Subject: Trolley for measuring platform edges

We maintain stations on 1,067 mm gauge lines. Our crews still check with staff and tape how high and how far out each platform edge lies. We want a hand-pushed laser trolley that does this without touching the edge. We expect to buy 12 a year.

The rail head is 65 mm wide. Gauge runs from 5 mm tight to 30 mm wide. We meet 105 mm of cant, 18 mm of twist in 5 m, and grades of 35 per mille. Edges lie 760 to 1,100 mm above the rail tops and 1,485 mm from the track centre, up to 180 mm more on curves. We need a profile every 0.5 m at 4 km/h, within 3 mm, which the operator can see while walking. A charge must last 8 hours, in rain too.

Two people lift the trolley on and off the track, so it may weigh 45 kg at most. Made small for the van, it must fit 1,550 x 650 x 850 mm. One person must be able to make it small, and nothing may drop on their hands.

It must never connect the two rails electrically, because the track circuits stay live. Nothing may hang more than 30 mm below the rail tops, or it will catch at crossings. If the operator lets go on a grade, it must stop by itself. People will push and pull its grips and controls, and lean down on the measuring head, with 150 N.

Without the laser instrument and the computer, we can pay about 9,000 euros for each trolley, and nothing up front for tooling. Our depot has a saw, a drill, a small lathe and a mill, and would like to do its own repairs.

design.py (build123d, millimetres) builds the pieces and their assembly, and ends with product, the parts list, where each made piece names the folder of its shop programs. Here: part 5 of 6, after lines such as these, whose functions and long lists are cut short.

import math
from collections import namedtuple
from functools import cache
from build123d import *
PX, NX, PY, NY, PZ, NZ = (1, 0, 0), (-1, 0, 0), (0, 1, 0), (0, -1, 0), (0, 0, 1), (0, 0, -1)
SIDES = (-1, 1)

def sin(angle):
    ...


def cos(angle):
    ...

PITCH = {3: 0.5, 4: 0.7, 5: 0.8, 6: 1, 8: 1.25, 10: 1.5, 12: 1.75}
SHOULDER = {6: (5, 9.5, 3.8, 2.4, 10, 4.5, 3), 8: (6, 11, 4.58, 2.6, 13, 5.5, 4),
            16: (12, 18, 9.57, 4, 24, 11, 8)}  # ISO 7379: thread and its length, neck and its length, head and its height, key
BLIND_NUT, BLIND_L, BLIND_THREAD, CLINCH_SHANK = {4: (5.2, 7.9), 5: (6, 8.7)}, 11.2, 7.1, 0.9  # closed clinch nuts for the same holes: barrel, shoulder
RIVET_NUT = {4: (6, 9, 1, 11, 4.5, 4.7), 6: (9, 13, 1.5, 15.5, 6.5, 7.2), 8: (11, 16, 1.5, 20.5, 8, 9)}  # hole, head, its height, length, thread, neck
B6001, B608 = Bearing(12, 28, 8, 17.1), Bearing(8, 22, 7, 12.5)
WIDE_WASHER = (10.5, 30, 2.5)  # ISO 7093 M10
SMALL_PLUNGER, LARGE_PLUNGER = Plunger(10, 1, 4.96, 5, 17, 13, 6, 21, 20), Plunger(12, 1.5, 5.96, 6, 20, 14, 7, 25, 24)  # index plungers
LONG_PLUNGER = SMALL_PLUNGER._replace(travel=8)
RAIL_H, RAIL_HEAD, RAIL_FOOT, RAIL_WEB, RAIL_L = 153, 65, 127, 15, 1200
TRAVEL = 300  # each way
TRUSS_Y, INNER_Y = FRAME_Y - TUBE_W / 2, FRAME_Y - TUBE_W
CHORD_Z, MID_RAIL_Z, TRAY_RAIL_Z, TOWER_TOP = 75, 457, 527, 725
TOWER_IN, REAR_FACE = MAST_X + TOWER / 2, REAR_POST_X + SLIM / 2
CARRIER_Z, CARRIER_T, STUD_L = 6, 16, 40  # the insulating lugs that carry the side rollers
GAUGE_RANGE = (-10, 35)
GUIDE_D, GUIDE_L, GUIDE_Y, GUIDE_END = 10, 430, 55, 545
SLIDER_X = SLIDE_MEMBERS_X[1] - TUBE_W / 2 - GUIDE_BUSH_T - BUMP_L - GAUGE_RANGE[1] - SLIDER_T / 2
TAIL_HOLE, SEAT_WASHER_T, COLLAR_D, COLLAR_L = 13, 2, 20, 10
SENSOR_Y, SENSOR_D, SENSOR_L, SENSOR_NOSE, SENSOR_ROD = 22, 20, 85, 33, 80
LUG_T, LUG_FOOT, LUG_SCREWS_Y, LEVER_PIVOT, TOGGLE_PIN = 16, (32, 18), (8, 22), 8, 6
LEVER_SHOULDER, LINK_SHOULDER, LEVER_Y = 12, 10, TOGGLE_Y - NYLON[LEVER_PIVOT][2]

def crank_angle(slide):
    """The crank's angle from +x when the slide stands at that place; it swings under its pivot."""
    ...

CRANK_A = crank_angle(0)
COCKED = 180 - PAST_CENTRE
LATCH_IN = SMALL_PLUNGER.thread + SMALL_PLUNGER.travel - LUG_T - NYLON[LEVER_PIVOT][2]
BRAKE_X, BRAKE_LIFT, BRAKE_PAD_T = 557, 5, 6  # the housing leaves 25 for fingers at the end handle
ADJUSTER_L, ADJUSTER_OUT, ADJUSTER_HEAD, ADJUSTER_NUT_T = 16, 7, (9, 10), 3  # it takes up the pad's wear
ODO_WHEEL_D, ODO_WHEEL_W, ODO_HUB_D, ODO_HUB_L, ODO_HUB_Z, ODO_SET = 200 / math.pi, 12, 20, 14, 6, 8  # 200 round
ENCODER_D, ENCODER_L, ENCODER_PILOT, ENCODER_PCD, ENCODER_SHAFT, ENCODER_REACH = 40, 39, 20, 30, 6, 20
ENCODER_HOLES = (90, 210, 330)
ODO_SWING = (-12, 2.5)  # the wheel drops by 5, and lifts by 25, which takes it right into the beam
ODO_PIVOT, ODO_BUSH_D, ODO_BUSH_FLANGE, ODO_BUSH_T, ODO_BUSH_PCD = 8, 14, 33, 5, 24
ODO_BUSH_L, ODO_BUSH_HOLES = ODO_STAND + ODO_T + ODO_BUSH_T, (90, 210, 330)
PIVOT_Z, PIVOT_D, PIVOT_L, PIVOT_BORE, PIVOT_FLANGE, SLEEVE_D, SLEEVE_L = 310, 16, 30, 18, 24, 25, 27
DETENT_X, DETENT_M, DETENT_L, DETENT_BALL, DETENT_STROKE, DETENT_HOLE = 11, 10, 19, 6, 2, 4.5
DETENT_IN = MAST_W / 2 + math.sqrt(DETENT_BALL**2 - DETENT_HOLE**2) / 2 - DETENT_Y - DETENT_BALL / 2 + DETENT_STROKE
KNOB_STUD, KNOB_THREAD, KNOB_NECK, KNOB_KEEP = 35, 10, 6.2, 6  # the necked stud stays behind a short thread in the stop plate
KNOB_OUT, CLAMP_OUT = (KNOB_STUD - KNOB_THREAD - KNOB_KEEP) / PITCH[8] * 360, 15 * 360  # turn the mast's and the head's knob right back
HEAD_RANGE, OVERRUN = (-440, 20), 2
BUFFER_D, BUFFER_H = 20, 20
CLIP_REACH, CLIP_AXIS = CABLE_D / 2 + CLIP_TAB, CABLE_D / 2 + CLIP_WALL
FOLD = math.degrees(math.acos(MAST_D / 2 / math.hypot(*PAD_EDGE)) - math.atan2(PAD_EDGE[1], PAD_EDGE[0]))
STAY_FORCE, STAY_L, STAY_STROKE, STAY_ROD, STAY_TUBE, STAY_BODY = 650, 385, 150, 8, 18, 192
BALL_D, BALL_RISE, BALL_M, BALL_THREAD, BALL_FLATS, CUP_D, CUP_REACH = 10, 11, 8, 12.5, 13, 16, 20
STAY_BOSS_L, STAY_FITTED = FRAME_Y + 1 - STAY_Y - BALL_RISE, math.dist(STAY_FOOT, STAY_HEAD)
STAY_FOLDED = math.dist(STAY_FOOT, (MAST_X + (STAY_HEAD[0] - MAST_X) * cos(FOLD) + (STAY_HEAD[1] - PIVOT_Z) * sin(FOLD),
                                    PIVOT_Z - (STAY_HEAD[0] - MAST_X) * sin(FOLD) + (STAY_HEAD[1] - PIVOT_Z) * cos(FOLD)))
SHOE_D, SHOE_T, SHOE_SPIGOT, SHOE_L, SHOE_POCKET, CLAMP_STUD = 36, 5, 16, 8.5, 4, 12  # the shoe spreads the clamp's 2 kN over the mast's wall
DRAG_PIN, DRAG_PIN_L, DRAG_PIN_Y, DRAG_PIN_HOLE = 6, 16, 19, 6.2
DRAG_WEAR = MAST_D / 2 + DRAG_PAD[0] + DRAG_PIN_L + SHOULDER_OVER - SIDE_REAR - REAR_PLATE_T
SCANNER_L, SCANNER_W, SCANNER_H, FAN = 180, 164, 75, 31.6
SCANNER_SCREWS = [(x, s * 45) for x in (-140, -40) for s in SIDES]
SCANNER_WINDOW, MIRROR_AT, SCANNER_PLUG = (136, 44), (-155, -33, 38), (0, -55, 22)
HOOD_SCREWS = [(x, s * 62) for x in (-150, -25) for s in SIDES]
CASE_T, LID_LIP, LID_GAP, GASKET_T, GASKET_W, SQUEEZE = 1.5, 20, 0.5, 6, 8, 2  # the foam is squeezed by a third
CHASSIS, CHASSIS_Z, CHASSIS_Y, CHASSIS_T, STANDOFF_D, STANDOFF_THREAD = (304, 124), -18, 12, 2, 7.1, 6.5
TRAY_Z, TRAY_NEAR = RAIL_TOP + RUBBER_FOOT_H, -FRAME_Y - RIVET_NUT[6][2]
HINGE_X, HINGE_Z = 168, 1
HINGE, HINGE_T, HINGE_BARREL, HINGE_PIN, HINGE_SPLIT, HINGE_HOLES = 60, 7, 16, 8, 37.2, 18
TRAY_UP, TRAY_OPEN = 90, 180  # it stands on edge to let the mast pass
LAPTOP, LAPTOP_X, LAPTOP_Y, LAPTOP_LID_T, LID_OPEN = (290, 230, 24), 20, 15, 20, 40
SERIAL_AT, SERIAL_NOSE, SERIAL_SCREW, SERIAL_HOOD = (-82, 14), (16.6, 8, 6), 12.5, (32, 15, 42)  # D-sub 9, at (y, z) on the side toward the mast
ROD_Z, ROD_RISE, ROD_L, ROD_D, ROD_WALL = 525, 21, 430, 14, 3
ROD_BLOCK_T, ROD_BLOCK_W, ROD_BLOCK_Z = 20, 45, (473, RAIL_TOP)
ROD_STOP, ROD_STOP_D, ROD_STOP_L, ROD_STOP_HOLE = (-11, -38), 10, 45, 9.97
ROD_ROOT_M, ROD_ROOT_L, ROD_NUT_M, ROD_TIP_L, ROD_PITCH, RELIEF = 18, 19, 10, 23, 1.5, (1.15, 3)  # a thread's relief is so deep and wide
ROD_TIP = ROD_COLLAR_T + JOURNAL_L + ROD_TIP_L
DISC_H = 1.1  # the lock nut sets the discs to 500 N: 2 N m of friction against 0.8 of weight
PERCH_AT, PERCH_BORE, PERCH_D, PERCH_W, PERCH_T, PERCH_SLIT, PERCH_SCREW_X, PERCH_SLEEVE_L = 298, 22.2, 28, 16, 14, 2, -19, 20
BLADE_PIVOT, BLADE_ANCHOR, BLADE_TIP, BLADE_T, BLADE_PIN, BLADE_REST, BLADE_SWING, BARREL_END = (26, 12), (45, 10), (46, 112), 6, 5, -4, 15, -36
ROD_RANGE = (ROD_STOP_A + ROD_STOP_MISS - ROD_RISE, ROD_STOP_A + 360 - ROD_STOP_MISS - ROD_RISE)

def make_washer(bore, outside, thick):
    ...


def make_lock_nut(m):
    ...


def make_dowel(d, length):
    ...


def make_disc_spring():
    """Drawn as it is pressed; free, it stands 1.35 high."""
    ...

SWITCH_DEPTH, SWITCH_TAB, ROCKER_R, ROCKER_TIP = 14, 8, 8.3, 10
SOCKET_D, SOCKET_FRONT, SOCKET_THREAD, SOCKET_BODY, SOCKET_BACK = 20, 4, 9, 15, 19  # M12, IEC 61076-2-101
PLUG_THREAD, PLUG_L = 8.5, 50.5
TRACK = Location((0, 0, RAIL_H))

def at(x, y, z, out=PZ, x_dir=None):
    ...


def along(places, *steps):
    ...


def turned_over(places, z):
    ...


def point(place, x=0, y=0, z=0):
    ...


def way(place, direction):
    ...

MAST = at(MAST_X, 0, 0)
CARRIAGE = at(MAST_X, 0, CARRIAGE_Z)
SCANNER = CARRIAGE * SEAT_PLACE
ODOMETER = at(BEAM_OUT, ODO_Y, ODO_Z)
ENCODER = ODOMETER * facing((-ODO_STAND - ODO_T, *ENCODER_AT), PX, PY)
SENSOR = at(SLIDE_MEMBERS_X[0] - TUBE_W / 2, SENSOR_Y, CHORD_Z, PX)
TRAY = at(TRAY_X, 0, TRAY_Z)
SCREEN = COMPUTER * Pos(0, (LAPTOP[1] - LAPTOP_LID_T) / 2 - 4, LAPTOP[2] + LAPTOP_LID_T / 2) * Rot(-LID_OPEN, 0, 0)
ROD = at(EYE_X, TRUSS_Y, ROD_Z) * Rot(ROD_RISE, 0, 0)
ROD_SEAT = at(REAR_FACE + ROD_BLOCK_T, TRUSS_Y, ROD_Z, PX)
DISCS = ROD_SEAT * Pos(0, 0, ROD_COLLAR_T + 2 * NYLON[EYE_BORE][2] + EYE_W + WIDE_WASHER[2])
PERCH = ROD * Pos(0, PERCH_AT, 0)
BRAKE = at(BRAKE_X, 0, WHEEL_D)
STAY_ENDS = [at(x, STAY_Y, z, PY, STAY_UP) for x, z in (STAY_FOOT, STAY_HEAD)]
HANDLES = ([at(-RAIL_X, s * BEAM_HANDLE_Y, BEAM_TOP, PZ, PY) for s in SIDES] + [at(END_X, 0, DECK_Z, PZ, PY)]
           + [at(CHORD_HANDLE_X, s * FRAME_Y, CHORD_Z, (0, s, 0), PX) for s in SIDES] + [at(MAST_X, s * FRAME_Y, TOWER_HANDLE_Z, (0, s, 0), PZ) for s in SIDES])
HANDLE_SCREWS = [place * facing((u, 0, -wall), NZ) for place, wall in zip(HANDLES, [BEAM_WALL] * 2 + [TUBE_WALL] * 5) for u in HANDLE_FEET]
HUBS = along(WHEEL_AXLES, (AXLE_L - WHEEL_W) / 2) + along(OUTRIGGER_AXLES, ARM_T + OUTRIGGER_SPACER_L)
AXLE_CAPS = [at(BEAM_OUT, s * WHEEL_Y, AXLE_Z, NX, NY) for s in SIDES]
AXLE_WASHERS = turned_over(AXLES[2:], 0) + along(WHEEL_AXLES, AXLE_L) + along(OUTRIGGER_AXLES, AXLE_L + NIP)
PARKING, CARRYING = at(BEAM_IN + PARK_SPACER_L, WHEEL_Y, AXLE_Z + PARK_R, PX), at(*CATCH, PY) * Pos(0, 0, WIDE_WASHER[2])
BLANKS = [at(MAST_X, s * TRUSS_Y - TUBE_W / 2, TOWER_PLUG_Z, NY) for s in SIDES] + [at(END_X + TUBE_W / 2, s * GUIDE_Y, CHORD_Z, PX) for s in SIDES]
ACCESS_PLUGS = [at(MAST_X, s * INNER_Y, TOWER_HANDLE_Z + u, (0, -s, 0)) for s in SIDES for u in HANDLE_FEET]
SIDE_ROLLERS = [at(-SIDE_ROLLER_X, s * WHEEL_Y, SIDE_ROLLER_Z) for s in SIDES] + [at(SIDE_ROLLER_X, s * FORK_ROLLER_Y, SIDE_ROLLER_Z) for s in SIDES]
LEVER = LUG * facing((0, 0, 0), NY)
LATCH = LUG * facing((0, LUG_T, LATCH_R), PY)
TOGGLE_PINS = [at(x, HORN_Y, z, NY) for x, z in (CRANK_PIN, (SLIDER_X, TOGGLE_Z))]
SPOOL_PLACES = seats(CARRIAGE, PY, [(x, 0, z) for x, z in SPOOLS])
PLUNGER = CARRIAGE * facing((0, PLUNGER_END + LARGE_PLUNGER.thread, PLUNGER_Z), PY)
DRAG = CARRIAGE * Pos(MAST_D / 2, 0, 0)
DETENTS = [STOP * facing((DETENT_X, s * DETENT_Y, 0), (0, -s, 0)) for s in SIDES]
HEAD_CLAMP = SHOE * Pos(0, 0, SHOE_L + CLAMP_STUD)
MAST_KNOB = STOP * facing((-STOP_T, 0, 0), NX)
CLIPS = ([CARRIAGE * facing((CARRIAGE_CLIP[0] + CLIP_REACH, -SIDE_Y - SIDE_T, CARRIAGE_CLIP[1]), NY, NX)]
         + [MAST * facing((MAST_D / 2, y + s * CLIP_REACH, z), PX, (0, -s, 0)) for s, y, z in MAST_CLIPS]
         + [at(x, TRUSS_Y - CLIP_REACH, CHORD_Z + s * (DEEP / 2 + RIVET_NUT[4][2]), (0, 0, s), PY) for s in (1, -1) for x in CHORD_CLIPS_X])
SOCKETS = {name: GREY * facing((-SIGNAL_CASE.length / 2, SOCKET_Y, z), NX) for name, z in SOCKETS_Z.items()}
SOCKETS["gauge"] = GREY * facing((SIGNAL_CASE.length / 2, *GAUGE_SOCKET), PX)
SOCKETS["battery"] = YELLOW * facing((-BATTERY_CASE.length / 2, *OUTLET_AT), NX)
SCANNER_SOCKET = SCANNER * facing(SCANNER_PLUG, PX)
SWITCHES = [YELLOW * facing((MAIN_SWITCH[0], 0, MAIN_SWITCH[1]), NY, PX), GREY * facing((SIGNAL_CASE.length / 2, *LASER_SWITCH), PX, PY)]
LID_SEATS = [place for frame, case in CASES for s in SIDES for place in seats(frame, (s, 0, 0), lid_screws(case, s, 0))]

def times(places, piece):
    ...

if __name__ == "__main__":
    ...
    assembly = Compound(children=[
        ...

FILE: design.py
        *times(along([DISCS], -WIDE_WASHER[2], 2 * DISC_H), make_washer(*WIDE_WASHER)),  # Thrust washer
        *times([DISCS] + turned_over([DISCS], 2 * DISC_H), make_disc_spring()),  # Disc spring
        DISCS * Pos(0, 0, 2 * DISC_H + WIDE_WASHER[2]) * make_lock_nut(ROD_NUT_M),  # Rod nut-1
        at(REAR_FACE, TRUSS_Y + ROD_STOP[0], ROD_Z + ROD_STOP[1], PX) * make_dowel(ROD_STOP_D, ROD_STOP_L),  # Rod stop-1
    ])

    # ---- Pieces
    TUBE, PLATE, SHEET, STEEL, ACETAL = "aluminium 6063-T6", "aluminium 6061-T6", "aluminium 5052-H32", "stainless steel 303", "acetal (POM)"
    BLUE, SAFETY_YELLOW, BLACK, SILVER = "#1746a8 paint", "#f2c200 paint", "black anodised", "aluminium"
    MADE = [
        (TUBE, BLUE, "Wheel beam, Chord, End member, Cross tube, Spring tube, Sensor member, Slide member, Leg, Near upright, Far upright, Diagonal, Mid rail, "
                     "Mid post, Rear post, Hinge rail, Tray rail, Stay leg"),
        (PLATE, BLUE, "Beam cap, Upright cap, Rail cap, Pivot sleeve, Rod block, Cradle cheek, Hanger, Outrigger arm, Catch lug, Lever lug, Stay boss"),
        (SHEET, BLUE, "Battery tray, Laptop tray"),
        (TUBE, SAFETY_YELLOW, "Handle"),
        (SHEET, SAFETY_YELLOW, "Odometer arm, Battery case, Battery lid"),
        (TUBE, BLACK, "Mast"),
        ("aluminium 7075-T6", SILVER, "Push rod"),
        (PLATE, BLACK, "Mast cap, Clamp plate, Plunger plate, Rear plate, Head plate, Head base, Rod eye, Axle cap, Buffer block, Stay block, Brake housing, Perch sleeve"),
        (SHEET, BLACK, "Saddle, Laptop clamp, Visor"),
        (SHEET, "#8a8f94 paint", "Rain hood"),
        (SHEET, "#c4c7c9 paint", "Signal case, Signal lid"),
        (PLATE, "#c8281e anodised", "Release lever"),
        (PLATE, SILVER, "Mast foot, Stop plate, Slider, Toggle link, Wheel spacer, Bearing spacer, Outrigger spacer, Roller spacer, Plunger spacer, Parking spacer"),
        (SHEET, SILVER, "Height scale, Height pointer, Chassis, Battery strap"),
        (STEEL, "stainless steel", "Axle, Guide rod, Roller pin, Rod pivot"),
        ("mild steel S235", BLUE, "Ballast"),
        ("stainless steel 304", "stainless steel", "Index strip, Gauge spring, Odometer spring, Drag spring, Brake spring"),
        ("phosphor bronze", "bronze", "Odometer bush, Clamp shoe, Brake piston"),
        ("phenolic laminate", "#7a4526 plastic", "Wheel, Outrigger roller, Roller block, Roller fork, Drag pad"),
        (ACETAL, "white plastic", "Side roller, Guide bush"),
        (ACETAL, "black plastic", "Carriage roller"),
        (ACETAL, "#2a62c4 plastic", "Guide block"),
        ("rubber EPDM", "black rubber", "Cradle pad, Battery cushion, Brake pad"),
        ("foam", "black foam", "Battery gasket, Signal gasket, Battery pad, Laptop pad"),
        ("FR4", "green", "Counter board"),
    ]
    STANDARD = {
        "ISO4762 M4x10": "End stop", "ISO4762 M5x16": "Perch screw", "ISO4762 M4x16": "Head screw", "ISO4762 M4x20": "Base screw",
        "ISO4762 M5x12": "Scanner screw, Spring pilot", "ISO4762 M5x25": "Buffer block screw", "ISO4762 M6x8": "Buffer screw", "ISO4762 M6x12": "Lug screw, Lever stop",
        "ISO4762 M6x16": "Handle screw, Odometer stop", "ISO4762 M6x25": "Stop screw, Fork screw, Brake screw", "ISO4762 M6x60": "Ballast screw", "ISO7380 M3x8": "Encoder screw", "ISO7380 M3x12": "Board screw",
        "ISO7380 M4x8": "Hood screw, Strap screw, Lid screw, Chassis screw, Unit screw, Clip screw, Clamp screw, Cap screw, Bush screw, Pointer screw, Visor screw",
        "ISO7380 M4x10": "Rear screw, Saddle screw", "ISO7380 M4x16": "Chord screw", "ISO7380 M5x12": "Grip screw", "ISO7380 M5x16": "Pin screw",
        "ISO7380 M5x20": "Block screw", "ISO7380 M5x30": "Guide screw", "ISO7380 M6x12": "Axle screw, Foot screw",
        "ISO10642 M4x10": "Strip screw, Mast cap screw", "ISO10642 M5x20": "Stay screw", "ISO10642 M6x16": "Tray screw", "ISO10642 M6x25": "Rail screw",
        "ISO4026 M4x8": "Wheel set screw", "ISO4026 M5x8": "Collar set screw", "ISO4026 M5x10": "Rod set screw",
        "ISO7040 M5": "Pilot nut", "ISO7040 M6": "Stud nut", "ISO7040 M10": "Rod nut", "ISO4032 M6": "Odometer nut",
        "ISO4035 M6": "Adjuster nut", "ISO4035 M8x1": "Jack nut", "ISO4035 M10x1": "Catch nut", "ISO4035 M12x1": "Sensor nut, Fuse nut, Vent nut",
        "ISO7089 M5": "Hold washer", "ISO7089 M6": "Stud washer, Fork washer, Odometer washer", "ISO7089 M10": "Seat washer",
        "NYLON M6": "Link washer", "NYLON M8": "Lever washer", "NYLON M16": "Friction washer",
        "CLINCH M3": "Board nut", "CLINCH M4": "Strap nut, Unit nut, Clamp nut, Visor nut", "CLINCH M5": "Block nut", "CLINCH M6": "Buffer nut, Tray nut",
        "BEARING 6001": "Wheel bearing outer, Wheel bearing inner", "BEARING 608": "Roller bearing outer, Roller bearing inner",
        "FOOT 12x3": "Case foot, Tray foot", "JACK 5.5x2.1": "Charge jack",
    }

    def thread(male, d, z0, z1, pitch=None, spots=((0, 0),)):
        return [{"male": male, "d": d, "pitch": pitch or PITCH[d], "from": [x, y, z0], "to": [x, y, z1]} for x, y in spots]

    def unit(name, material, finish, grams, threads=None, **more):
        return {"bought": name, "material": material, "finish": finish, "grams": grams, **({"threads": threads} if threads else {}), **more}

    def shoulder_screw(d, length, grams):
        m, thread_l, _, neck_l = SHOULDER[d][:4]
        return unit(f"shoulder screw {d} x {length}, M{m}, stainless A2", "stainless steel", "stainless steel", grams, thread(True, m, -neck_l, -thread_l))

    def index_plunger(name, pin_name, size, grams, rest):
        sold_as = f"index plunger M{size.m}x{size.pitch}, pin {size.pin:.0f}, travel {size.travel}, {'with' if rest else 'no'} rest position, stainless"
        return {name: unit(sold_as, "stainless steel", "stainless steel", grams, thread(True, size.m, -1, -size.thread, size.pitch)),
                pin_name: unit(sold_as, "stainless steel pin with a pa6 knob", "black", grams)}

    def rivet_nut(m, sheet, grams):
        high, length, thread_l = RIVET_NUT[m][2:5]
        return unit(f"blind rivet nut M{m}, flat head, sheet {sheet}, steel", "zinc steel", "zinc steel", grams, thread(False, m, high - length + thread_l, high - length))

    def blind_nut(m, grams):
        return unit(f"blind self-clinching nut M{m}, closed end, stainless", "stainless steel", "stainless steel", grams, thread(False, m, -CLINCH_SHANK, BLIND_THREAD - CLINCH_SHANK))

    def panel_socket(code, pins, rating):
        return unit(f"circular connector M12 {code}, {pins} pins, panel, front mount, {rating}, IP67", "brass, nickel plated", "nickel", 22,
                    thread(True, 16, 0, -SOCKET_BODY, 1.5) + thread(False, 12, SOCKET_FRONT, SOCKET_FRONT - SOCKET_THREAD, 1))

    def cable_plug(code, pins, rating):
        return unit(f"circular cable plug M12 {code}, {pins} pins, straight, {rating}, IP67", "pa6 and nickel-plated brass", "black plastic", 23,
                    thread(True, 12, SOCKET_FRONT, SOCKET_FRONT - PLUG_THREAD, 1))

    TROLLEY_GRAMS, RAIL_GRAMS = 44000, round(50.4 * RAIL_L)
    LASER = "laser triangulation scanner with galvanometer motor and mirror, 685 nm class 2, 500 to 1000 mm, 24 V 8 W"
    COUNTING, GAUGING = "sealed incremental rotary encoder, 40 mm, 200 pulses, 12 V 50 mA", "linear potentiometer with return spring and ball tip, 50 mm stroke, 5 kohm, M12 nose"
    NOTEBOOK, DETENT = "rugged laptop with torque hinges, touch screen and its own battery", "ball plunger M10 x 19, slot, stainless, 20 to 40 N"
    LARGE_KNOB, SMALL_KNOB = "captive star knob 40, necked M8x35 stud, DIN 6336", "star knob 32, M6x12 stud, DIN 6336"
    TORQUE_HINGE, ROCKER_SWITCH = "torque hinge 60 x 60, left, 3 N m, for M6", "splash-proof round rocker switch, hole 20, on-off, 6 A 250 V"
    GAS_SPRING = f"gas spring {STAY_ROD}/{STAY_TUBE}, stroke {STAY_STROKE}, length {STAY_L}, {STAY_FORCE} N, ball sockets"
    HAND_LEVER = "bicycle brake lever for a 22.2 bar, with its cable barrel"
    pieces = {name: {"folder": name.lower().replace(" ", "_"), "material": material, "finish": finish} for material, finish, names in MADE for name in names.split(", ")}
    pieces["Battery cushion"]["folder"] = "rubber_pad"
    pieces["Battery pad"]["folder"] = pieces["Laptop pad"]["folder"] = "foam_pad"
    pieces["Rod pivot"]["threads"] = thread(True, ROD_ROOT_M, -RELIEF[1], -ROD_ROOT_L, ROD_PITCH) + thread(True, ROD_NUT_M, ROD_TIP - ROD_TIP_L + RELIEF[1], ROD_TIP)
    pieces["Rod block"]["threads"] = [{"male": False, "d": ROD_ROOT_M, "pitch": ROD_PITCH, "from": [ROD_BLOCK_T, 0, 0], "to": [0, 0, 0]}]
    pieces |= {name: {"bought": size, **({"material": "stainless steel", "finish": "stainless steel"} if size.startswith("ISO") else {})}
               for size, names in STANDARD.items() for name in names.split(", ")}
    pieces |= {
        "Rail": unit("JIS 50N rail, 1.2 m", "steel", "#5a3c2c paint", RAIL_GRAMS),
        "Scanner": unit(LASER, "aluminium", BLACK, 1800, thread(False, 5, 0, 12, spots=SCANNER_SCREWS) + thread(False, 4, SCANNER_H, SCANNER_H - 10, spots=HOOD_SCREWS)
                        + [{"male": False, "d": 12, "pitch": 1, "from": [SOCKET_FRONT, *SCANNER_PLUG[1:]], "to": [SOCKET_FRONT - SOCKET_THREAD, *SCANNER_PLUG[1:]]}]),
        "Galvanometer": unit(LASER, "steel", "steel", 110),
        "Galvanometer rotor": unit(LASER, "steel", "steel", 3),
        "Scanner mirror": unit(LASER, "glass", "chrome", 3),
        "Laser diode": unit(LASER, "brass", "brass", 9),
        "Receiving lens": unit(LASER, "aluminium and glass", BLACK, 90),
        "Detector": unit(LASER, "FR4", "green", 8),
        "Scanner window": unit(LASER, "glass", "clear", 37),
        "Scanner controller": unit("scanner controller and galvanometer driver, 24 V, 4 W of its own, RS-232, trigger input", "aluminium", SILVER, 1100),
        "Converter": unit("DC/DC converter 12 V to 24 V, 30 W", "aluminium", SILVER, 150),
        "Encoder": unit(COUNTING, "aluminium", BLACK, 110, thread(False, 3, 0, -7, spots=[(ENCODER_PCD / 2 * cos(a), ENCODER_PCD / 2 * sin(a)) for a in ENCODER_HOLES])),
        "Encoder shaft": unit(COUNTING, "stainless steel", "stainless steel", 10),
        "Measuring wheel": unit("measuring wheel 200 mm round, 12 wide, bore 6, aluminium with a polyurethane tread", "aluminium and polyurethane", "black plastic", 60,
                                [{"male": False, "d": 4, "pitch": PITCH[4], "from": [ODO_HUB_D / 2, 0, ODO_SET], "to": [ENCODER_SHAFT / 2, 0, ODO_SET]}]),
        "Gauge sensor": unit(GAUGING, "aluminium", BLACK, 70, thread(True, 12, 0, SENSOR_NOSE, 1)),
        "Gauge sensor rod": unit(GAUGING, "stainless steel", "stainless steel", 8),
        "Spring collar": unit("set collar DIN 705 A 10, stainless", "stainless steel", "stainless steel", 17,
                              [{"male": False, "d": 5, "pitch": PITCH[5], "from": [COLLAR_D / 2, 0, COLLAR_L / 2], "to": [GUIDE_D / 2, 0, COLLAR_L / 2]}]),
        "Bump sleeve": unit("elastomer spring ISO 10069-1, 25 x 10.5 x 20", "polyurethane rubber", "black rubber", 10),
        "Hole plug": unit("hole plug 20 mm, flat head 24, panel 0.8 to 3.2", "pa66", "#1746a8 plastic", 1.29),
        "Access plug": unit("snap-in blanking plug for a 12 mm hole in a 3 mm wall", "pa66", "#1746a8 plastic", 0.64),
        "Gas spring tube": unit(GAS_SPRING, "mild steel S235", "black paint", 126),
        "Gas spring rod": unit(GAS_SPRING, "steel C35, nitrided", "blackened steel", 88),
        "Ball stud": unit("ball stud for gas springs, ball 10, M8 x 12.5, hexagon 13", "zinc steel", "zinc steel", 14, thread(True, BALL_M, 0, -BALL_THREAD)),
        "Brake perch": unit(HAND_LEVER, "aluminium", BLACK, 55, thread(False, 5, 1 - PERCH_SLIT, -PERCH_T / 2, spots=[(PERCH_SCREW_X, 0)])),
        "Brake lever": unit(HAND_LEVER, "aluminium", BLACK, 35),
        "Cable adjuster": unit("Bowden cable adjuster M6 x 16, for a 5 mm sheath", "brass, nickel plated", "nickel", 6, thread(True, 6, 0, -ADJUSTER_L)),
        **dict.fromkeys(("Rod tie", "Frame tie"), unit("cable tie 3.6 x 200, nylon, 180 N", "pa66", "black plastic", 0.96, flexible=True)),
        "Laptop": unit(NOTEBOOK, "magnesium", "#1d1e21 plastic", 1600, [{"male": False, "d": 3, "pitch": PITCH[3], "from": [-LAPTOP[0] / 2, y, SERIAL_AT[1]], "to": [6 - LAPTOP[0] / 2, y, SERIAL_AT[1]]}
                                                                        for y in (SERIAL_AT[0] + s * SERIAL_SCREW for s in SIDES)]),
        "Serial plug": unit("D-sub plug, 9 sockets, with hood and M3 jack screws", "ABS", "black plastic", 22, thread(True, 3, 0, -4.5, spots=[(s * SERIAL_SCREW, 0) for s in SIDES])),
        "Laptop screen": unit(NOTEBOOK, "magnesium", "#1d1e21 plastic", 700),
        "Battery": unit("sealed lead-acid battery 12 V 12 Ah, 151 x 98 x 95", "ABS", "black plastic", 3700),
        "Voltmeter": unit("splash-proof snap-in panel voltmeter, 12 V 10 mA", "ABS", "black plastic", 25),
        "Distance display": unit("splash-proof snap-in panel counter display, 5 V 60 mA", "ABS", "black plastic", 35),
        "Fuse holder": unit("splash-proof panel fuse holder with its panel seal and fuse 5 x 20, 3.15 A slow", "pa6", "black plastic", 7, thread(True, 12, 0, -10, 1)),
        "Breather": unit("rainproof breather cap, M16x1.5", "pa6", "#8d9094 plastic", 18, thread(True, 16, 0, -7, 1.5)),
        "Battery vent": unit("membrane vent plug M12x1, IP67", "pa6", "black plastic", 2, thread(True, 12, 0, -10, 1)),
        "Jack cap": unit("rubber rain cap for a 5.5 mm jack", "rubber", "black rubber", 0.5),
        "Switch": unit(ROCKER_SWITCH, "pa6", "black plastic", 4.1),
        "Switch rocker": unit(ROCKER_SWITCH, "pc", "black plastic", 1.6),
        # Each lead has its own coding or number of pins, so that none fits another's socket
        **{f"{lead} {end}": half(*kind) for end, half in (("socket", panel_socket), ("plug", cable_plug))
           for lead, *kind in (("Power", "A", 4, "250 V, 4 A"), ("Laptop", "D", 4, "250 V, 4 A"), ("Encoder", "A", 8, "30 V, 2 A"), ("Gauge", "B", 5, "60 V, 4 A"),
                               ("Scanner", "A", 12, "30 V, 1.5 A"))},
        "Panel nut": unit("thin panel nut M16x1.5, hexagon 19, 3 thick, brass", "brass", "nickel", 2.8, thread(False, 16, 0, 3, 1.5)),
        "Case grip": unit("leather case handle, 124 between screws", "leather", "#6b3d1e leather", 14),
        "Grip keeper": unit("end keeper for a case handle, 22 wide", "stainless steel", "stainless steel", 9),
        "Rod grip": unit("rubber hand grip for 14 mm tube, 120 long", "rubber", "black rubber", 45),
        "Roller stud": shoulder_screw(B608.bore, STUD_L, 23), "Toggle pin": shoulder_screw(TOGGLE_PIN, LINK_SHOULDER, 6),

        "Lever pivot": shoulder_screw(LEVER_PIVOT, LEVER_SHOULDER, 11.9), "Drag pin": shoulder_screw(DRAG_PIN, DRAG_PIN_L, 7.3),
        "Odometer pivot": shoulder_screw(ODO_PIVOT, ODO_BUSH_L, 11.9), "Mast pivot": shoulder_screw(PIVOT_D, PIVOT_L, 98),
        "Rod stop": unit("hardened dowel pin 10 m6 x 45, steel, ISO 8734", "hardened steel, 60 HRC", "ground steel", 27.7),
        "Cross pin": unit("slotted spring pin ISO 8752 4 x 20, heavy duty, 11.24 kN", "spring steel", "oiled spring steel", 1.17),
        "Catch washer": unit("large or penny washer ISO7093 M10, 30 x 2.5", "stainless steel", "stainless steel", 12.2),
        "Thrust washer": unit("large or penny washer ISO7093 M10, 30 x 2.5, zinc steel", "mild steel", "zinc steel", 12.2),
        "Roller circlip": unit("bore circlip DIN 472 22 x 1, groove 23 x 1.1", "stainless spring steel", "stainless steel", 1),
        "Bush circlip": unit("shaft circlip DIN 471 18 x 1.2, groove 17 x 1.3", "stainless spring steel", "stainless steel", 1.1),
        "Standoff": unit("self-clinching standoff M4 x 12, blind thread, steel", "zinc steel", "zinc steel", 3, thread(False, 4, CHASSIS_Y, CHASSIS_Y - STANDOFF_THREAD)),
        "Lid nut": blind_nut(4, 1.5), **dict.fromkeys(("Grip nut", "Hold nut"), blind_nut(5, 1.7)),
        "Jack seal": unit("nylon sealing washer for M8, 8 x 12 x 1", "pa66", "white nylon", 0.07),
        "Sealing washer": unit("nylon sealing washer for M4, 4.3 x 9 x 0.8", "pa66", "white nylon", 0.05),
        "Chord nut": rivet_nut(4, "0.5-3", 1.38), "Mast nut": rivet_nut(8, "3-5.5", 7.31), **dict.fromkeys(("Rail nut", "Stop nut", "Brake nut", "Ballast nut"), rivet_nut(6, "0.5-3", 4.28)),
        "Pivot bush": unit("flanged plain bush 16 x 18 x 12, flange 24, plastic", "filled pa6 with solid lubricant", "dark grey plastic", 1.22),
        "Mast knob": unit(LARGE_KNOB, "pa6, glass-filled", "black plastic", 16.5),
        "Mast knob stud": unit(LARGE_KNOB, "stainless steel", "stainless steel", 17.3, thread(True, 8, KNOB_THREAD - KNOB_STUD, -KNOB_STUD)),
        "Clamp knob": unit(SMALL_KNOB, "pa6, glass-filled", "black plastic", 9),
        "Clamp knob stud": unit(SMALL_KNOB, "zinc steel", "zinc steel", 5.8, thread(True, 6, 0, -CLAMP_STUD)),
        **index_plunger("Index plunger", "Index pin", LARGE_PLUNGER, 16, rest=False),
        **index_plunger("Latch plunger", "Latch pin", SMALL_PLUNGER, 10, rest=False),
        **index_plunger("Parking plunger", "Parking pin", SMALL_PLUNGER, 10, rest=True),
        **index_plunger("Carrying plunger", "Carrying pin", LONG_PLUNGER, 10, rest=True),
        "Ball plunger": unit(DETENT, "stainless steel", "stainless steel", 8.89, thread(True, DETENT_M, 0, -DETENT_L)),
        "Plunger ball": unit(DETENT, "hardened stainless steel", "stainless steel", 0.88),
        "Fixed leaf": unit(TORQUE_HINGE, "zinc die-cast", "chrome", 101.4),
        "Moving leaf": unit(TORQUE_HINGE, "zinc die-cast", "chrome", 83),
        "Hinge pin": unit(TORQUE_HINGE, STEEL, "stainless steel", 23.4),
        "Hold screw": unit("knurled thumb screw M5 x 10, with collar, head 20 x 11.5", STEEL, "stainless steel", 15.4, thread(True, 5, 0, -10)),
        "Visor knob": unit("knurled thumb screw M4 x 8, with collar, head 16 x 9.5", STEEL, "stainless steel", 8.5, thread(True, 4, 0, -8)),
        "Axle washer": unit("large or penny washer ISO7093 M6, 18 x 1.6", "stainless steel", "stainless steel", 2.8),
        "Disc spring": unit("disc spring DIN 2093 B, 20 x 10.2 x 0.8, 748 N", "spring steel 51CrV4", "phosphated, dark grey", 1.46),
        "Board spacer": unit("round spacer M3 x 5, bore 3.2, outside 6, nylon", "pa6", "white plastic", 0.1),
        **dict.fromkeys(("Buffer", "Head buffer"), unit("rubber buffer mount 20 x 20 M6, stud 18 mm and tapped hole", "rubber bonded to steel plates", "black rubber", 20,
                                                        thread(True, 6, 0, -18) + thread(False, 6, BUFFER_H, BUFFER_H - 6))),
        "Cable clip": unit("nylon P-clip 6 mm, 10 wide, M4, black", "pa6", "black plastic", 0.65, flexible=True),
        "Cable guide": unit("nylon P-clip 16 mm, 10 wide, M4, black", "pa6", "black plastic", 1.2, flexible=True),
    }

    # ---- Order of assembly. Every screw and plain nut is set with medium threadlocker, which also seals the buffers' studs;
    # only the knobs, the thumb screws, the lid screws, the plugs and the lock nuts go in dry.
    def some(name, *numbers):
        return [f"{name}-{k}" for k in numbers]

    def every(name, count):
        return some(name, *range(1, count + 1))

    def put(names, side=PZ, travel=30):
        return [{"put": names.split(", ") if isinstance(names, str) else names, "from": list(side), "travel": travel}]

    def lead_in(name, *path):
        return [{"put": [name], "path": [list(move) for move in path]}]

    def tied(name):
        return [{"put": [name], "in_place": "tied"}]

    def fit(name, places, travel=30, first=1):
        """Each copy comes along its own axis; those that come the same way share a step."""
        sides = [tuple(way(place, PZ)) for place in places]
        return [step for side in dict.fromkeys(sides) for step in put([f"{name}-{k}" for k, s in enumerate(sides, first) if s == side], side, travel)]

    def sideways(*names):
        return [step for name in names for k, side in ((1, NY), (2, PY)) for step in put(f"{name}-{k}", side)]

    def bearing(name, k):
        return [f"{name} bearing outer-{k}", f"{name} bearing inner-{k}"]

    TYRES = every("Wheel", 3) + every("Outrigger roller", 2)
    SCANNER_PARTS = "Scanner-1, Galvanometer-1, Galvanometer rotor-1, Scanner mirror-1, Laser diode-1, Receiving lens-1, Detector-1, Scanner window-1"
    SEAT_UP, ROD_OUT = way(SCANNER, PZ), way(ROD, PY)
    groups = {f"wheel {k}": put(tyre) + put(bearing("Wheel", 2 * k - 1), NX) + put(f"Bearing spacer-{k}", PX, 50) + put(bearing("Wheel", 2 * k), PX)
              for k, tyre in enumerate(TYRES, 1)}
    groups |= {f"side roller {k}": put(f"Side roller-{k}") + put(bearing("Roller", k), NZ) + put(f"Roller circlip-{k}", NZ, 10)
               + put(f"Roller stud-{k}", NZ, 60) + put(f"Roller spacer-{k}", PZ, 50) for k in range(1, 5)}
    groups["weldment"] = (
        put("Wheel beam-1") + sideways("Beam cap") + put(every("Chord", 2), PX) + put("End member-1", PX) + put("Sensor member-1, Slide member-1", PZ, 50)
        + put(every("Hanger", 2), NZ) + sideways("Outrigger arm") + put(every("Cross tube", 3) + ["Spring tube-1"], PZ, 50) + put("Battery tray-1")
        + put("Leg-1", NY) + put("Stay leg-1", PY) + put("Stay boss-1", PY, 50) + put("Near upright-1", NY) + put("Far upright-1", PY) + put(every("Upright cap", 2)) + sideways("Pivot sleeve", "Diagonal", "Mid rail", "Mid post", "Rear post")
        + put("Hinge rail-1, Tray rail-1") + put("Rail cap-1, Rod block-1", PX) + put("Cross tube-4", PX) + put(every("Cradle cheek", 2), PX) + put("Catch lug-1", PX))
    groups["fork"] = put("Roller fork-1") + put("@side roller 3, @side roller 4", NZ, 40) + put(some("Stud washer", 3, 4), PZ, 15) + put(some("Stud nut", 3, 4), PZ, 15)
    groups["slider"] = put("Slider-1") + put(every("Bump sleeve", 2), PX)
    groups["lug"] = put("Lever lug-1") + [step for name in ("Lever stop-1", "Lever washer-1", "Release lever-1", "Lever pivot-1") for step in put(name, NY)] + put("Latch plunger-1, Latch pin-1", PY)
    groups["piston"] = put("Brake piston-1") + put("Brake pad-1", NZ) + put("Brake spring-1")
    groups["brake"] = put("Brake housing-1") + put("Adjuster nut-1") + put("Cable adjuster-1") + put("@piston", NZ, 40)
    groups["odometer"] = (put("Odometer arm-1") + put("Odometer bush-1", NX) + put(every("Bush screw", 3), PX, 10) + put("Spring pilot-2", NZ, 15) + put("Pilot nut-1", PZ, 12)
                          + put("Encoder-1, Encoder shaft-1", NX) + put(every("Encoder screw", 3), PX, 10))
    groups |= {f"guide {k}": put(f"Guide block-{k}") + put(f"Ball plunger-{k}, Plunger ball-{k}", (0, s, 0)) for k, s in enumerate(SIDES, 1)}
    groups["drag"] = put("Drag pad-1") + put(every("Drag spring", 4), PX) + put("Rear plate-1", PX) + put(every("Drag pin", 2), PX)
    groups["mast"] = (
        put("Mast-1") + put("Mast nut-1", NX, 20) + put("Mast foot-1", NZ, 50) + put(some("Foot screw", 1, 2), NX) + put(some("Foot screw", 3, 4), PX)
        + put("Mast cap-1") + put(some("Mast cap screw", 1, 2), NY) + put(some("Mast cap screw", 3, 4), PY) + put("Index strip-1", PY) + put(every("Strip screw", 4), PY)
        + put("Buffer block-1", PY) + put(every("Buffer block screw", 2), PY) + put("Head buffer-1", PZ, 20) + put("Height scale-1", PX)
        + put("Cable guide-1", NY) + put("Clip screw-4", NY) + put(some("Cable clip", 2, 3), PX) + put(some("Clip screw", 2, 3), PX)
        + put("Stay block-1", PY) + put(every("Stay screw", 4), PY) + put("Ball stud-2", PY))
    groups["hood"] = put("Rain hood-1") + put(every("Visor nut", 2), way(SCANNER, PX), 5) + put("Visor-1", way(SCANNER, NX)) + put("Visor screw-1, Visor knob-1", way(SCANNER, NX))
    groups["scanner"] = (put("Saddle-1") + put(SCANNER_PARTS, SEAT_UP) + put(every("Scanner screw", 4), way(SCANNER, NZ), 15)
                         + put("@hood", SEAT_UP, 100) + put(every("Hood screw", 4), SEAT_UP))
    groups["head"] = (
        put("Clamp plate-1") + put("Clamp shoe-1", PY) + put(every("Roller pin", 4), PY) + put(every("Pin screw", 4), NY) + put(every("Carriage roller", 4), PY, 80) + put("Plunger plate-1", PY)
        + put(some("Pin screw", 5, 6, 7, 8), PY) + put("Height pointer-1") + put(every("Pointer screw", 2)) + put("Cable clip-1", NY) + put("Clip screw-1", NY)
        + put("Head plate-1", NX) + put(every("Head screw", 6), NX) + put("Head base-1", NX) + put(every("Base screw", 2), PX) + put("@scanner", NX, 220)
        + put(every("Saddle screw", 4), NY) + put(some("Saddle screw", 5, 6, 7, 8), PY))
    LID_NUTS, LID_SCREWS = turned_over(LID_SEATS, -CASE_T), along(LID_SEATS, CASE_T + LID_GAP)
    groups["battery strap"] = put("Battery strap-1") + put(every("Strap nut", 2), PZ, 5) + put("Battery pad-2", NZ, 110) + put("Battery-1", NZ, 110) + put("Battery pad-1", NZ)
    groups["battery lid"] = put("Battery lid-1") + put(every("Hold nut", 2), NY, 5) + put("Battery gasket-1, Battery cushion-2", NY)
    groups["battery case"] = (
        put("Battery case-1") + fit("Lid nut", LID_NUTS[:4], 5) + put(every("Grip nut", 2), NZ, 5) + put("Case grip-1") + put(every("Grip keeper", 2)) + put(every("Grip screw", 2))
        + put(every("Case foot", 4), NZ) + put("Voltmeter-1", NY) + put("Switch-1, Switch rocker-1", NY) + put("Battery vent-1", NX) + put("Vent nut-1", PX, 15)
        + put("Fuse holder-1", NX, 35) + put("Fuse nut-1", PX, 35) + put("Jack seal-1", NX) + put("Charge jack-1", NX) + put("Jack nut-1", PX, 15) + put("Jack cap-1", NX)
        + put("Power socket-1", NX) + put("Panel nut-1", PX, 20) + put("Battery cushion-1", PY, 120) + put("@battery strap", PY, 120)
        + put(every("Sealing washer", 2), NZ) + put(every("Strap screw", 2), NZ) + put("@battery lid", PY) + fit("Lid screw", LID_SCREWS[:4]))
    groups["chassis"] = (
        put("Chassis-1") + put(every("Unit nut", 6) + every("Board nut", 4), NY, 5) + put("Scanner controller-1, Converter-1", PY) + put(every("Unit screw", 6), PY)
        + put(every("Board spacer", 4), PY) + put("Counter board-1", PY) + put(every("Board screw", 4), PY))
    groups["signal lid"] = put("Signal lid-1") + put("Signal gasket-1", NY)
    groups["signal case"] = (
        put("Signal case-1") + fit("Lid nut", LID_NUTS[4:], 5, 5) + put(every("Buffer nut", 4), PZ, 5) + put(every("Standoff", 4), NY, 15) + put("Breather-1", NY)
        + put("Panel nut-7", PY, 10) + put("@chassis", PY, 110) + put(every("Chassis screw", 4), PY, 10) + put("Distance display-1", NY) + put("Switch-2, Switch rocker-2", PX)
        + put("Power socket-2, Laptop socket-1, Scanner socket-1, Encoder socket-1", NX) + put(some("Panel nut", 2, 3, 4, 5), PX, 20) + put("Gauge socket-1", PX) + put("Panel nut-6", NX, 20)
        + put(every("Buffer", 4), NZ) + put("@signal lid", PY) + fit("Lid screw", LID_SCREWS[4:], 30, 5))
    groups["tray"] = (put("Laptop tray-1") + put(every("Tray nut", 4), PY, 5) + put(every("Clamp nut", 4), NZ, 5) + put(every("Tray foot", 2), NZ) + put(every("Laptop pad", 2))
                      + [step for k in (1, 2) for step in put(f"Fixed leaf-{k}, Moving leaf-{k}, Hinge pin-{k}", NY)] + put(every("Tray screw", 4), NY))
    groups["push rod"] = (put("Rod eye-1") + put("Push rod-1", ROD_OUT) + put("Cross pin-1", PX) + put("Perch sleeve-1", ROD_OUT, 150) + put("Brake perch-1, Brake lever-1", ROD_OUT, 180)
                          + put("Perch screw-1", way(ROD, PZ)) + put("Rod grip-1", ROD_OUT, 130) + tied("Rod tie-1"))
    groups["trolley"] = (
        put("@weldment") + put(every("Block nut", 8), NX, 5) + put(every("Stop nut", 4), NX) + put(every("Rail nut", 4), NY) + put(some("Chord nut", 1, 2), PZ, 12)
        + put(some("Chord nut", 3, 4), NZ, 12) + put(every("Brake nut", 2) + every("Ballast nut", 4)) + put("Rod pivot-1", PX) + put("Rod stop-1", PX) + put(every("Cradle pad", 2))
        + put("Catch washer-1", PY) + put("Carrying plunger-1, Carrying pin-1", PY) + put("Catch washer-2", NY) + put("Catch nut-1", NY) + put("Ball stud-1", NY)
        + fit("Handle", HANDLES) + fit("Handle screw", HANDLE_SCREWS, 55) + fit("Access plug", ACCESS_PLUGS, 10)
        + put(some("Guide bush", 1, 2), PX, 31) + put(some("Guide bush", 3, 4), NX, 31) + put(some("Bush circlip", 1, 2), NX, 6) + put(some("Bush circlip", 3, 4), PX, 6)
        + put(some("Pivot bush", 1, 3), NY, 15) + put(some("Pivot bush", 2, 4), PY, 15)
        + put(some("Cable clip", 4, 5)) + put(some("Chord screw", 1, 2), PZ, 18) + put(some("Cable clip", 6, 7), NZ) + put(some("Chord screw", 3, 4), NZ)
        # Running gear
        + put("@wheel 1, @wheel 2, @wheel 3", NZ, 90) + put(every("Wheel spacer", 6), NZ, 40) + put(every("Axle", 2), NX, 75) + put("Axle-3", PX, 75)
        + put(some("Axle", 4, 5), PX, 75) + put(every("Outrigger spacer", 2), PX, 65) + put("@wheel 4, @wheel 5", PX, 65)
        + put(every("Axle cap", 2), NX) + put(every("Cap screw", 6), NX) + fit("Axle washer", AXLE_WASHERS, 10) + fit("Axle screw", AXLE_CAPS + AXLE_WASHERS, 15)
        + put("Parking spacer-1", PX) + put("Parking plunger-1, Parking pin-1", PX)
        + put(every("Roller block", 2), PX, 40) + put(every("Block screw", 8), PX) + put("@side roller 1, @side roller 2", NZ, 40)
        + put(some("Stud washer", 1, 2), PZ, 12) + put(some("Stud nut", 1, 2), PZ, 12)
        + put("@brake") + put(every("Brake screw", 2)) + tied("Frame tie-1") + put(every("Ballast", 2)) + put(every("Ballast screw", 4), PZ, 65)
        # Odometer
        + put("Spring pilot-1", PZ, 15) + put("Odometer washer-1", NX) + put("Odometer stop-1", NX) + put("@odometer", NX, 40) + put("Odometer pivot-1", NX)
        + put(every("Odometer nut", 2), PX, 12) + put("Odometer spring-1", PX) + lead_in("Measuring wheel-1", (16, 0, 0), (0, 0, -70)) + put("Wheel set screw-1", NZ, 12)
        # Cases
        + lead_in("@signal case", (0, 0, 7), (260, 0, 0), (0, 0, 150)) + put(every("Buffer screw", 4), NZ, 40) + put("@battery case", PZ, 60)
        + put(every("Hold washer", 2), PY, 5) + put(every("Hold screw", 2), PY, 15)
        # Gauge slide. Washer, spring and collar go in slack, the rod is threaded through them, and only then is the collar pushed back along the rod and set.
        + put("@lug") + put(every("Lug screw", 2), NZ, 55) + put("Gauge sensor-1, Gauge sensor rod-1", NX, 65) + put("Sensor nut-1", PX, 30)
        + lead_in("@slider", (5, 0, 0), (0, 0, 150)) + put(every("Seat washer", 2), NZ) + put(every("Gauge spring", 2), NZ) + put(every("Spring collar", 2), NZ)
        + put(every("Guide rod", 2), PX, 510) + put(every("Rod set screw", 2)) + put(every("Collar set screw", 2), NZ) + fit("Hole plug", BLANKS, 10)
        + put("@fork", NZ) + put(every("Fork washer", 2), NZ) + put(every("Fork screw", 2), NZ, 35) + put(every("Link washer", 2), NY, 10) + put("Toggle link-1", NY) + put(every("Toggle pin", 2), NY)
        # Mast and head. The gas spring is clipped on at its full length, with the mast leaning out, before the stop plate goes on.
        + put("@mast", NX, 70) + sideways("Mast pivot")
        + [{"put": ["Gas spring rod-1", "Gas spring tube-1"], "turn": {"at": point(STAY_ENDS[0]), "axis": list(NX), "angle": 2.8}, "path": [[0, -9, 0], [60, 0, 0]]}]
        + put("Stop plate-1", NX) + put(every("Stop screw", 4), NX)
        + [step for k, s in enumerate(SIDES, 1) for step in lead_in(f"@guide {k}", (0, 5 * s, 0), (80, 0, 0))] + put(every("Guide screw", 8), NX, 35)
        + put("Mast knob-1, Mast knob stud-1", NX, 45) + put("@head", PZ, 220) + put("End stop-1", PY) + put("Plunger spacer-1", PY)
        + put("Index plunger-1, Index pin-1", PY) + put("@drag", PX) + put(every("Rear screw", 4), PX) + put("Clamp knob-1, Clamp knob stud-1", NY)
        # Laptop, push rod and plugs
        + put("@tray", NY) + put(every("Rail screw", 4), NY) + put("Laptop-1, Laptop screen-1") + put(every("Laptop clamp", 2)) + put(every("Clamp screw", 4), PZ, 10)
        + [step for name in ("Friction washer-1", "@push rod", "Friction washer-2", "Thrust washer-1", *every("Disc spring", 2), "Thrust washer-2", "Rod nut-1")
           for step in put(name, PX, 55)]
        + [step for plug in (*every("Power plug", 2), "Laptop plug-1", "Scanner plug-1", "Encoder plug-1") for step in lead_in(plug, (-45, 0, 0), (0, -200, 0))]
        + lead_in("Gauge plug-1", (12, 0, 0), (0, 0, 100)) + lead_in("Scanner plug-2", way(SCANNER_SOCKET, (0, 0, 12)), (0, -60, 0))
        + lead_in("Serial plug-1", (-8, 0, 0), (0, 0, 60)))

    def members(group):
        return [copy for step in groups[group] for name in step["put"] for copy in (members(name[1:]) if name[0] == "@" else [name])]

    # ---- Bodies
    SPINNERS = {"near wheel": 1, "far wheel": 2, "single wheel": 3, "near outrigger": 4, "far outrigger": 5}
    GUIDES = {"near datum roller": 1, "far datum roller": 2, "near sprung roller": 3, "far sprung roller": 4}
    moving = {name: [TYRES[k - 1]] + some("Wheel bearing outer", 2 * k - 1, 2 * k) for name, k in SPINNERS.items()}
    moving |= {name: [f"Side roller-{k}", f"Roller bearing outer-{k}", f"Roller circlip-{k}"] for name, k in GUIDES.items()}
    moving |= {f"carriage roller {k}": [f"Carriage roller-{k}"] for k in range(1, 5)}
    moving |= {"release lever": ["Release lever-1", "Toggle pin-1", "Link washer-1"], "toggle link": ["Toggle link-1"], "gauge sensor": ["Gauge sensor rod-1"],
               "parking pin": ["Parking pin-1"], "carrying pin": ["Carrying pin-1"], "near detent": ["Plunger ball-1"], "far detent": ["Plunger ball-2"],
               "drag pad": ["Drag pad-1", *every("Drag pin", 2)],
               "lever latch": ["Latch pin-1"], "brake": ["Brake piston-1", "Brake pad-1"], "brake lever": ["Brake lever-1"],
               "gas spring rod": ["Gas spring rod-1"], "gas spring tube": ["Gas spring tube-1"],
               "measuring wheel": ["Measuring wheel-1", "Wheel set screw-1", "Encoder shaft-1"], "mirror": ["Galvanometer rotor-1", "Scanner mirror-1"],
               "mast knob": ["Mast knob-1", "Mast knob stud-1"], "head clamp": ["Clamp knob-1", "Clamp knob stud-1"], "index pin": ["Index pin-1"],
               "laptop lid": ["Laptop screen-1"], "main switch": ["Switch rocker-1"], "laser switch": ["Switch rocker-2"]}
    for body, copies in (
            ("gauge slide", members("fork") + members("slider") + ["Toggle pin-2", "Link washer-2"]
             + [c for name in ("Guide rod", "Rod set screw", "Spring collar", "Collar set screw", "Fork screw", "Fork washer") for c in every(name, 2)]),
            ("odometer arm", members("odometer")), ("push rod", members("push rod")), ("mast", members("mast") + every("Mast pivot", 2) + ["End stop-1"]),
            ("head", members("head") + members("drag") + every("Rear screw", 4) + ["Index plunger-1", "Plunger spacer-1", "Scanner plug-2"]),
            ("tray", [c for c in members("tray") if not c.startswith(("Fixed leaf", "Hinge pin"))] + ["Laptop-1", "Serial plug-1"] + every("Laptop clamp", 2) + every("Clamp screw", 4)),
            ("frame", members("trolley"))):
        moving[body] = [c for c in copies if not any(c in taken for taken in moving.values())]

    # ---- Joins; the frame is TIG welded
    def pairs(how, first, second):
        first, second = ([names] if isinstance(names, str) else names for names in (first, second))
        count = max(len(first), len(second))
        return [[first[k * len(first) // count], second[k * len(second) // count], how] for k in range(count)]

    def welds(*names):
        return [join for first, second in names for join in pairs("weld", first, second)]

    SLIDE_MEMBERS, CRADLE = ["Sensor member-1", "Slide member-1"], "Cross tube-4"
    CHORDS, UPRIGHTS, TRAY_RAILS = every("Chord", 2), ["Near upright-1", "Far upright-1"], ["Hinge rail-1", "Tray rail-1"]
    LEGS = ["Leg-1", "Stay leg-1"]
    DIAGONALS, MID_RAILS, MID_POSTS, REAR_POSTS, CHEEKS = (every(name, 2) for name in ("Diagonal", "Mid rail", "Mid post", "Rear post", "Cradle cheek"))
    joins = welds(("Wheel beam-1", every("Beam cap", 2)), ("Wheel beam-1", CHORDS), ("Wheel beam-1", LEGS), ("End member-1", CHORDS),
                  *[(member, CHORDS) for member in every("Cross tube", 3) + ["Spring tube-1"] + SLIDE_MEMBERS], (CHORDS, every("Outrigger arm", 2)),
                  (["Slide member-1", "End member-1"], every("Hanger", 2)), (CRADLE, "Catch lug-1"), ("Stay leg-1", "Stay boss-1"), ("Battery tray-1", every("Cross tube", 2)),
                  *[(UPRIGHTS, other) for other in (LEGS, DIAGONALS, MID_RAILS, every("Upright cap", 2), every("Pivot sleeve", 2))],
                  *[(DIAGONALS, other) for other in (CHORDS, MID_RAILS, MID_POSTS, REAR_POSTS, TRAY_RAILS)], (MID_POSTS, CHORDS), (REAR_POSTS, TRAY_RAILS),
                  (TRAY_RAILS, ["Rail cap-1", "Rod block-1"]), ("Rear post-2", "Rod block-1"), (CRADLE, REAR_POSTS), (CRADLE, CHEEKS), (REAR_POSTS, CHEEKS))
    for seat, insert in ((TYRES, every("Wheel bearing outer", 10)), (every("Side roller", 4), every("Roller bearing outer", 4)),
                         (SLIDE_MEMBERS, every("Guide bush", 4)),
                         (every("Pivot sleeve", 2), every("Pivot bush", 4)), ("Charge jack-1", "Jack cap-1"), ("Rod block-1", "Rod stop-1"), ("Rod eye-1", "Cross pin-1"),
                         ("Push rod-1", "Rod grip-1"), ("Wheel beam-1", every("Block nut", 8)), (["Battery case-1", "Signal case-1"], every("Lid nut", 8)),
                         ("Battery case-1", every("Grip nut", 2)), ("Battery lid-1", every("Hold nut", 2)), ("Battery strap-1", every("Strap nut", 2)),
                         ("Signal case-1", every("Buffer nut", 4) + every("Standoff", 4)), ("Chassis-1", every("Unit nut", 6) + every("Board nut", 4)),
                         ("Laptop tray-1", every("Tray nut", 4) + every("Clamp nut", 4)), ("Rain hood-1", every("Visor nut", 2))):
        joins += pairs("press", seat, insert)
    for wall, nuts in ((UPRIGHTS, every("Stop nut", 4)), ("Hinge rail-1", every("Rail nut", 4)), ("Chord-2", every("Chord nut", 4)), ("Mast-1", "Mast nut-1"),
                       ("Slide member-1", every("Brake nut", 2)), (CHORDS, every("Ballast nut", 4))):
        joins += pairs("crimp", wall, nuts)
    joins += pairs("snap", every("Side roller", 4), every("Roller circlip", 4)) + pairs("snap", every("Guide bush", 4), every("Bush circlip", 4))
    joins += pairs("snap", UPRIGHTS + ["End member-1"] * 2, every("Hole plug", 4)) + pairs("snap", UPRIGHTS, every("Access plug", 4))
    joins += pairs("glue", ["Rod eye-1", "Perch sleeve-1"], "Push rod-1")  # retaining compound
    joins += pairs("clamp", "Brake perch-1", "Perch sleeve-1") + pairs("glue", "Brake piston-1", "Brake pad-1")
    joins += pairs("tie", ["Rod tie-1", "Frame tie-1"], ["Push rod-1", "Diagonal-2"])
    joins += pairs("glue", CRADLE, every("Cradle pad", 2)) + pairs("glue", "Slider-1", every("Bump sleeve", 2))
    joins += pairs("snap", ["Battery case-1", "Signal case-1"], ["Voltmeter-1", "Switch-1", "Distance display-1", "Switch-2"])
    joins += pairs("glue", ["Mast-1", "Battery lid-1", "Signal lid-1", "Battery-1", "Battery strap-1"],
                   ["Height scale-1", "Battery gasket-1", "Signal gasket-1", "Battery pad-1", "Battery pad-2"])
    joins += pairs("glue", "Laptop tray-1", every("Tray foot", 2) + every("Laptop pad", 2))
    joins += pairs("glue", "Battery case-1", every("Case foot", 4)) + pairs("glue", ["Battery case-1", "Battery lid-1"], every("Battery cushion", 2))

    # ---- Joints
    def joint(name, kind, on, place, axis=PZ, span=None, moves=None, **more):
        span = {"range": [round(v, 2) for v in span]} if span else {}
        return {"name": name, "type": kind, "on": on, "moves": moves or name, "at": point(place), "axis": way(place, axis), **span, **more}

    LEVER_RANGE = (COCKED - CRANK_A, crank_angle(GAUGE_RANGE[1]) - CRANK_A)
    HEAD_ENDS = (HEAD_RANGE[0] - OVERRUN, HEAD_RANGE[1] + OVERRUN)
    LOOSEN, DRAW, PARK, CARRY = 180, LARGE_PLUNGER.travel, -SMALL_PLUNGER.travel, -LONG_PLUNGER.travel
    joints = [
        joint("travel", "slide", "track", TRACK, PY, (-TRAVEL, TRAVEL), "frame", lifts_off=True, after={"brake lever": BLADE_SWING}),
        *[joint(name, "hinge", "frame", HUBS[k - 1]) for name, k in SPINNERS.items()],
        # These rails are of nominal gauge, so the slide rests at 0; it runs out on widened curves, and back when the lever draws it
        joint("gauge slide", "slide", "frame", at(SLIDER_X, 0, CHORD_Z), PX, GAUGE_RANGE),
        joint("gauge sensor", "slide", "frame", SENSOR, PZ, GAUGE_RANGE),
        *[joint(name, "hinge", "frame" if k < 3 else "gauge slide", SIDE_ROLLERS[k - 1]) for name, k in GUIDES.items()],
        joint("release lever", "hinge", "frame", LEVER, PZ, LEVER_RANGE),
        joint("toggle link", "hinge", "release lever", TOGGLE_PINS[0]),
        joint("lever latch", "slide", "frame", LATCH, PZ, (-LATCH_IN, SMALL_PLUNGER.travel - LATCH_IN)),
        joint("brake", "slide", "frame", BRAKE, PZ, (0, BRAKE_LIFT)),
        joint("brake lever", "hinge", "push rod", PERCH * Pos(*BLADE_PIVOT), PZ, (0, BLADE_SWING), holds_by="hand"),
        joint("odometer arm", "hinge", "frame", ODOMETER, PX, ODO_SWING),
        joint("measuring wheel", "hinge", "odometer arm", ENCODER),
        joint("tray", "hinge", "frame", TRAY * Pos(0, TRAY_NEAR - HINGE_BARREL / 2, HINGE_Z), PX, (0, TRAY_OPEN), holds_by=["Fixed leaf-1", "Moving leaf-1"]),
        joint("laptop lid", "hinge", "tray", SCREEN, NX, (-LID_OPEN, 180 - LID_OPEN), holds_by=["Laptop-1", "Laptop screen-1"]),
        # The mast folds with the head in its top hole, just under the end stop; the knob's thread draws it against the stop plate
        joint("mast fold", "hinge", "frame", MAST * Pos(0, 0, PIVOT_Z), PY, (0, FOLD), "mast",
              after={"tray": TRAY_UP, "mast knob": KNOB_OUT, "head height": HEAD_RANGE[1]}, holds_by=["Mast knob stud-1", "Mast nut-1"]),
        joint("gas spring rod", "hinge", "frame", STAY_ENDS[0]),
        # The mast's stops end the gas spring's travel, 4 short of its full length and 25 short of shut
        joint("gas spring tube", "slide", "gas spring rod", STAY_ENDS[0], PX, (STAY_FOLDED - STAY_FITTED, 0)),
        joint("mast knob", "screw", "mast", MAST_KNOB, PZ, (0, KNOB_OUT), pitch=PITCH[8], comes_out=True),  # out of the mast's nut; it stays in the stop plate
        joint("head height", "slide", "mast", CARRIAGE, PZ, HEAD_ENDS, "head", after={"index pin": DRAW, "head clamp": LOOSEN}, holds_by=["Index pin-1", "Index strip-1"]),
        joint("drag pad", "slide", "head", DRAG, NX, (0, DRAG_WEAR)),
        # The plungers' own springs push their pins and balls in, and are not drawn
        joint("index pin", "slide", "head", PLUNGER, PZ, (0, DRAW)),
        *[joint(name, "slide", "frame", place, PZ, (shot, 0)) for name, place, shot in (("parking pin", PARKING, PARK), ("carrying pin", CARRYING, CARRY))],
        *[joint(name, "slide", "frame", place, PZ, (DETENT_IN - DETENT_STROKE, DETENT_IN)) for name, place in zip(("near detent", "far detent"), DETENTS)],
        joint("head clamp", "screw", "head", HEAD_CLAMP, PZ, (0, CLAMP_OUT), pitch=PITCH[6], comes_out=True),
        *[joint(f"carriage roller {k}", "hinge", "head", place) for k, place in enumerate(SPOOL_PLACES, 1)],
        joint("mirror scan", "hinge", "head", SCANNER * Pos(*MIRROR_AT), PY, (-FAN / 4, FAN / 4), "mirror"),
        joint("push rod", "hinge", "frame", ROD_SEAT, PZ, ROD_RANGE, holds_by=["Friction washer-1", "Rod eye-1"]),
        *[joint(name, "hinge", "frame", place, NX, (0, 2 * ROCKER_TIP)) for name, place in zip(("main switch", "laser switch"), SWITCHES)],
    ]
    STOPS = [("gauge slide", GAUGE_RANGE[1], "Bump sleeve-1", "Guide bush-3"), ("release lever", LEVER_RANGE[0], "Release lever-1", "Lever stop-1"),
             *[("odometer arm", end, "Odometer arm-1", "Odometer stop-1") for end in ODO_SWING],
             ("mast fold", 0, "Mast nut-1", "Stop plate-1"), ("mast fold", FOLD, "Mast-1", "Cradle pad-1"), ("drag pad", DRAG_WEAR, "Drag pin-1", "Rear plate-1"),
             ("head height", HEAD_ENDS[0], "Plunger plate-1", "Head buffer-1"), ("head height", HEAD_ENDS[1], "Plunger plate-1", "End stop-1"),
             ("brake", 0, "Brake pad-1", "Wheel-3"), ("brake", BRAKE_LIFT, "Brake piston-1", "Brake housing-1"),
             ("tray", 0, "Tray foot-1", "Tray rail-1"), ("push rod", ROD_RANGE[0], "Rod eye-1", "Rod stop-1"), ("push rod", ROD_RANGE[1], "Rod eye-1", "Rod stop-1")]
    ROLLING = [("near wheel", "Wheel-1", 1), ("far wheel", "Wheel-2", 1), ("single wheel", "Wheel-3", 2), ("measuring wheel", "Measuring wheel-1", 1)]
    PRESSED = [("gauge slide", "Side roller-3", "Rail-2"), ("gauge sensor", "Gauge sensor rod-1", "Slider-1"), ("odometer arm", "Measuring wheel-1", "Rail-1"),
               ("drag pad", "Drag pad-1", "Mast-1"), ("near detent", "Plunger ball-1", "Mast-1"), ("far detent", "Plunger ball-2", "Mast-1")]

    # ---- Cables
    def via(body, place, p=(0, 0, 0), heading=None):
        return [body, point(place, *p), heading and way(place, heading)]

    def cable(d, finish, *stops):
        for before, stop, after in zip(stops, stops[1:], stops[2:]):
            stop[2] = stop[2] or [round(v, 3) for v in (Vector(*after[1]) - Vector(*before[1])).normalized()]
        return {"d": d, "finish": finish, "through": list(stops)}

    def run(place, *points, body="frame"):
        return [via(body, place, p) for p in points]

    def u_turn(y, z, r, up):
        """Half a circle about (y, z), beside the mast's inboard face."""
        return [via("mast", MAST, (30, y - r * cos(a), z + up * r * sin(a)), (0, sin(a), up * cos(a))) for a in range(0, 181, 45)]

    def plugged(name, heading):
        return via("frame", SOCKETS[name], (0, 0, PLUG_L - 10), heading)

    def clipped(body, k, heading):
        return [body, point(CLIPS[k - 1], z=CLIP_AXIS), list(heading)]

    def cup(name, heading, side=0):
        return via("frame", SOCKETS[name], (2.5 * side, 0, -SOCKET_BACK), heading)
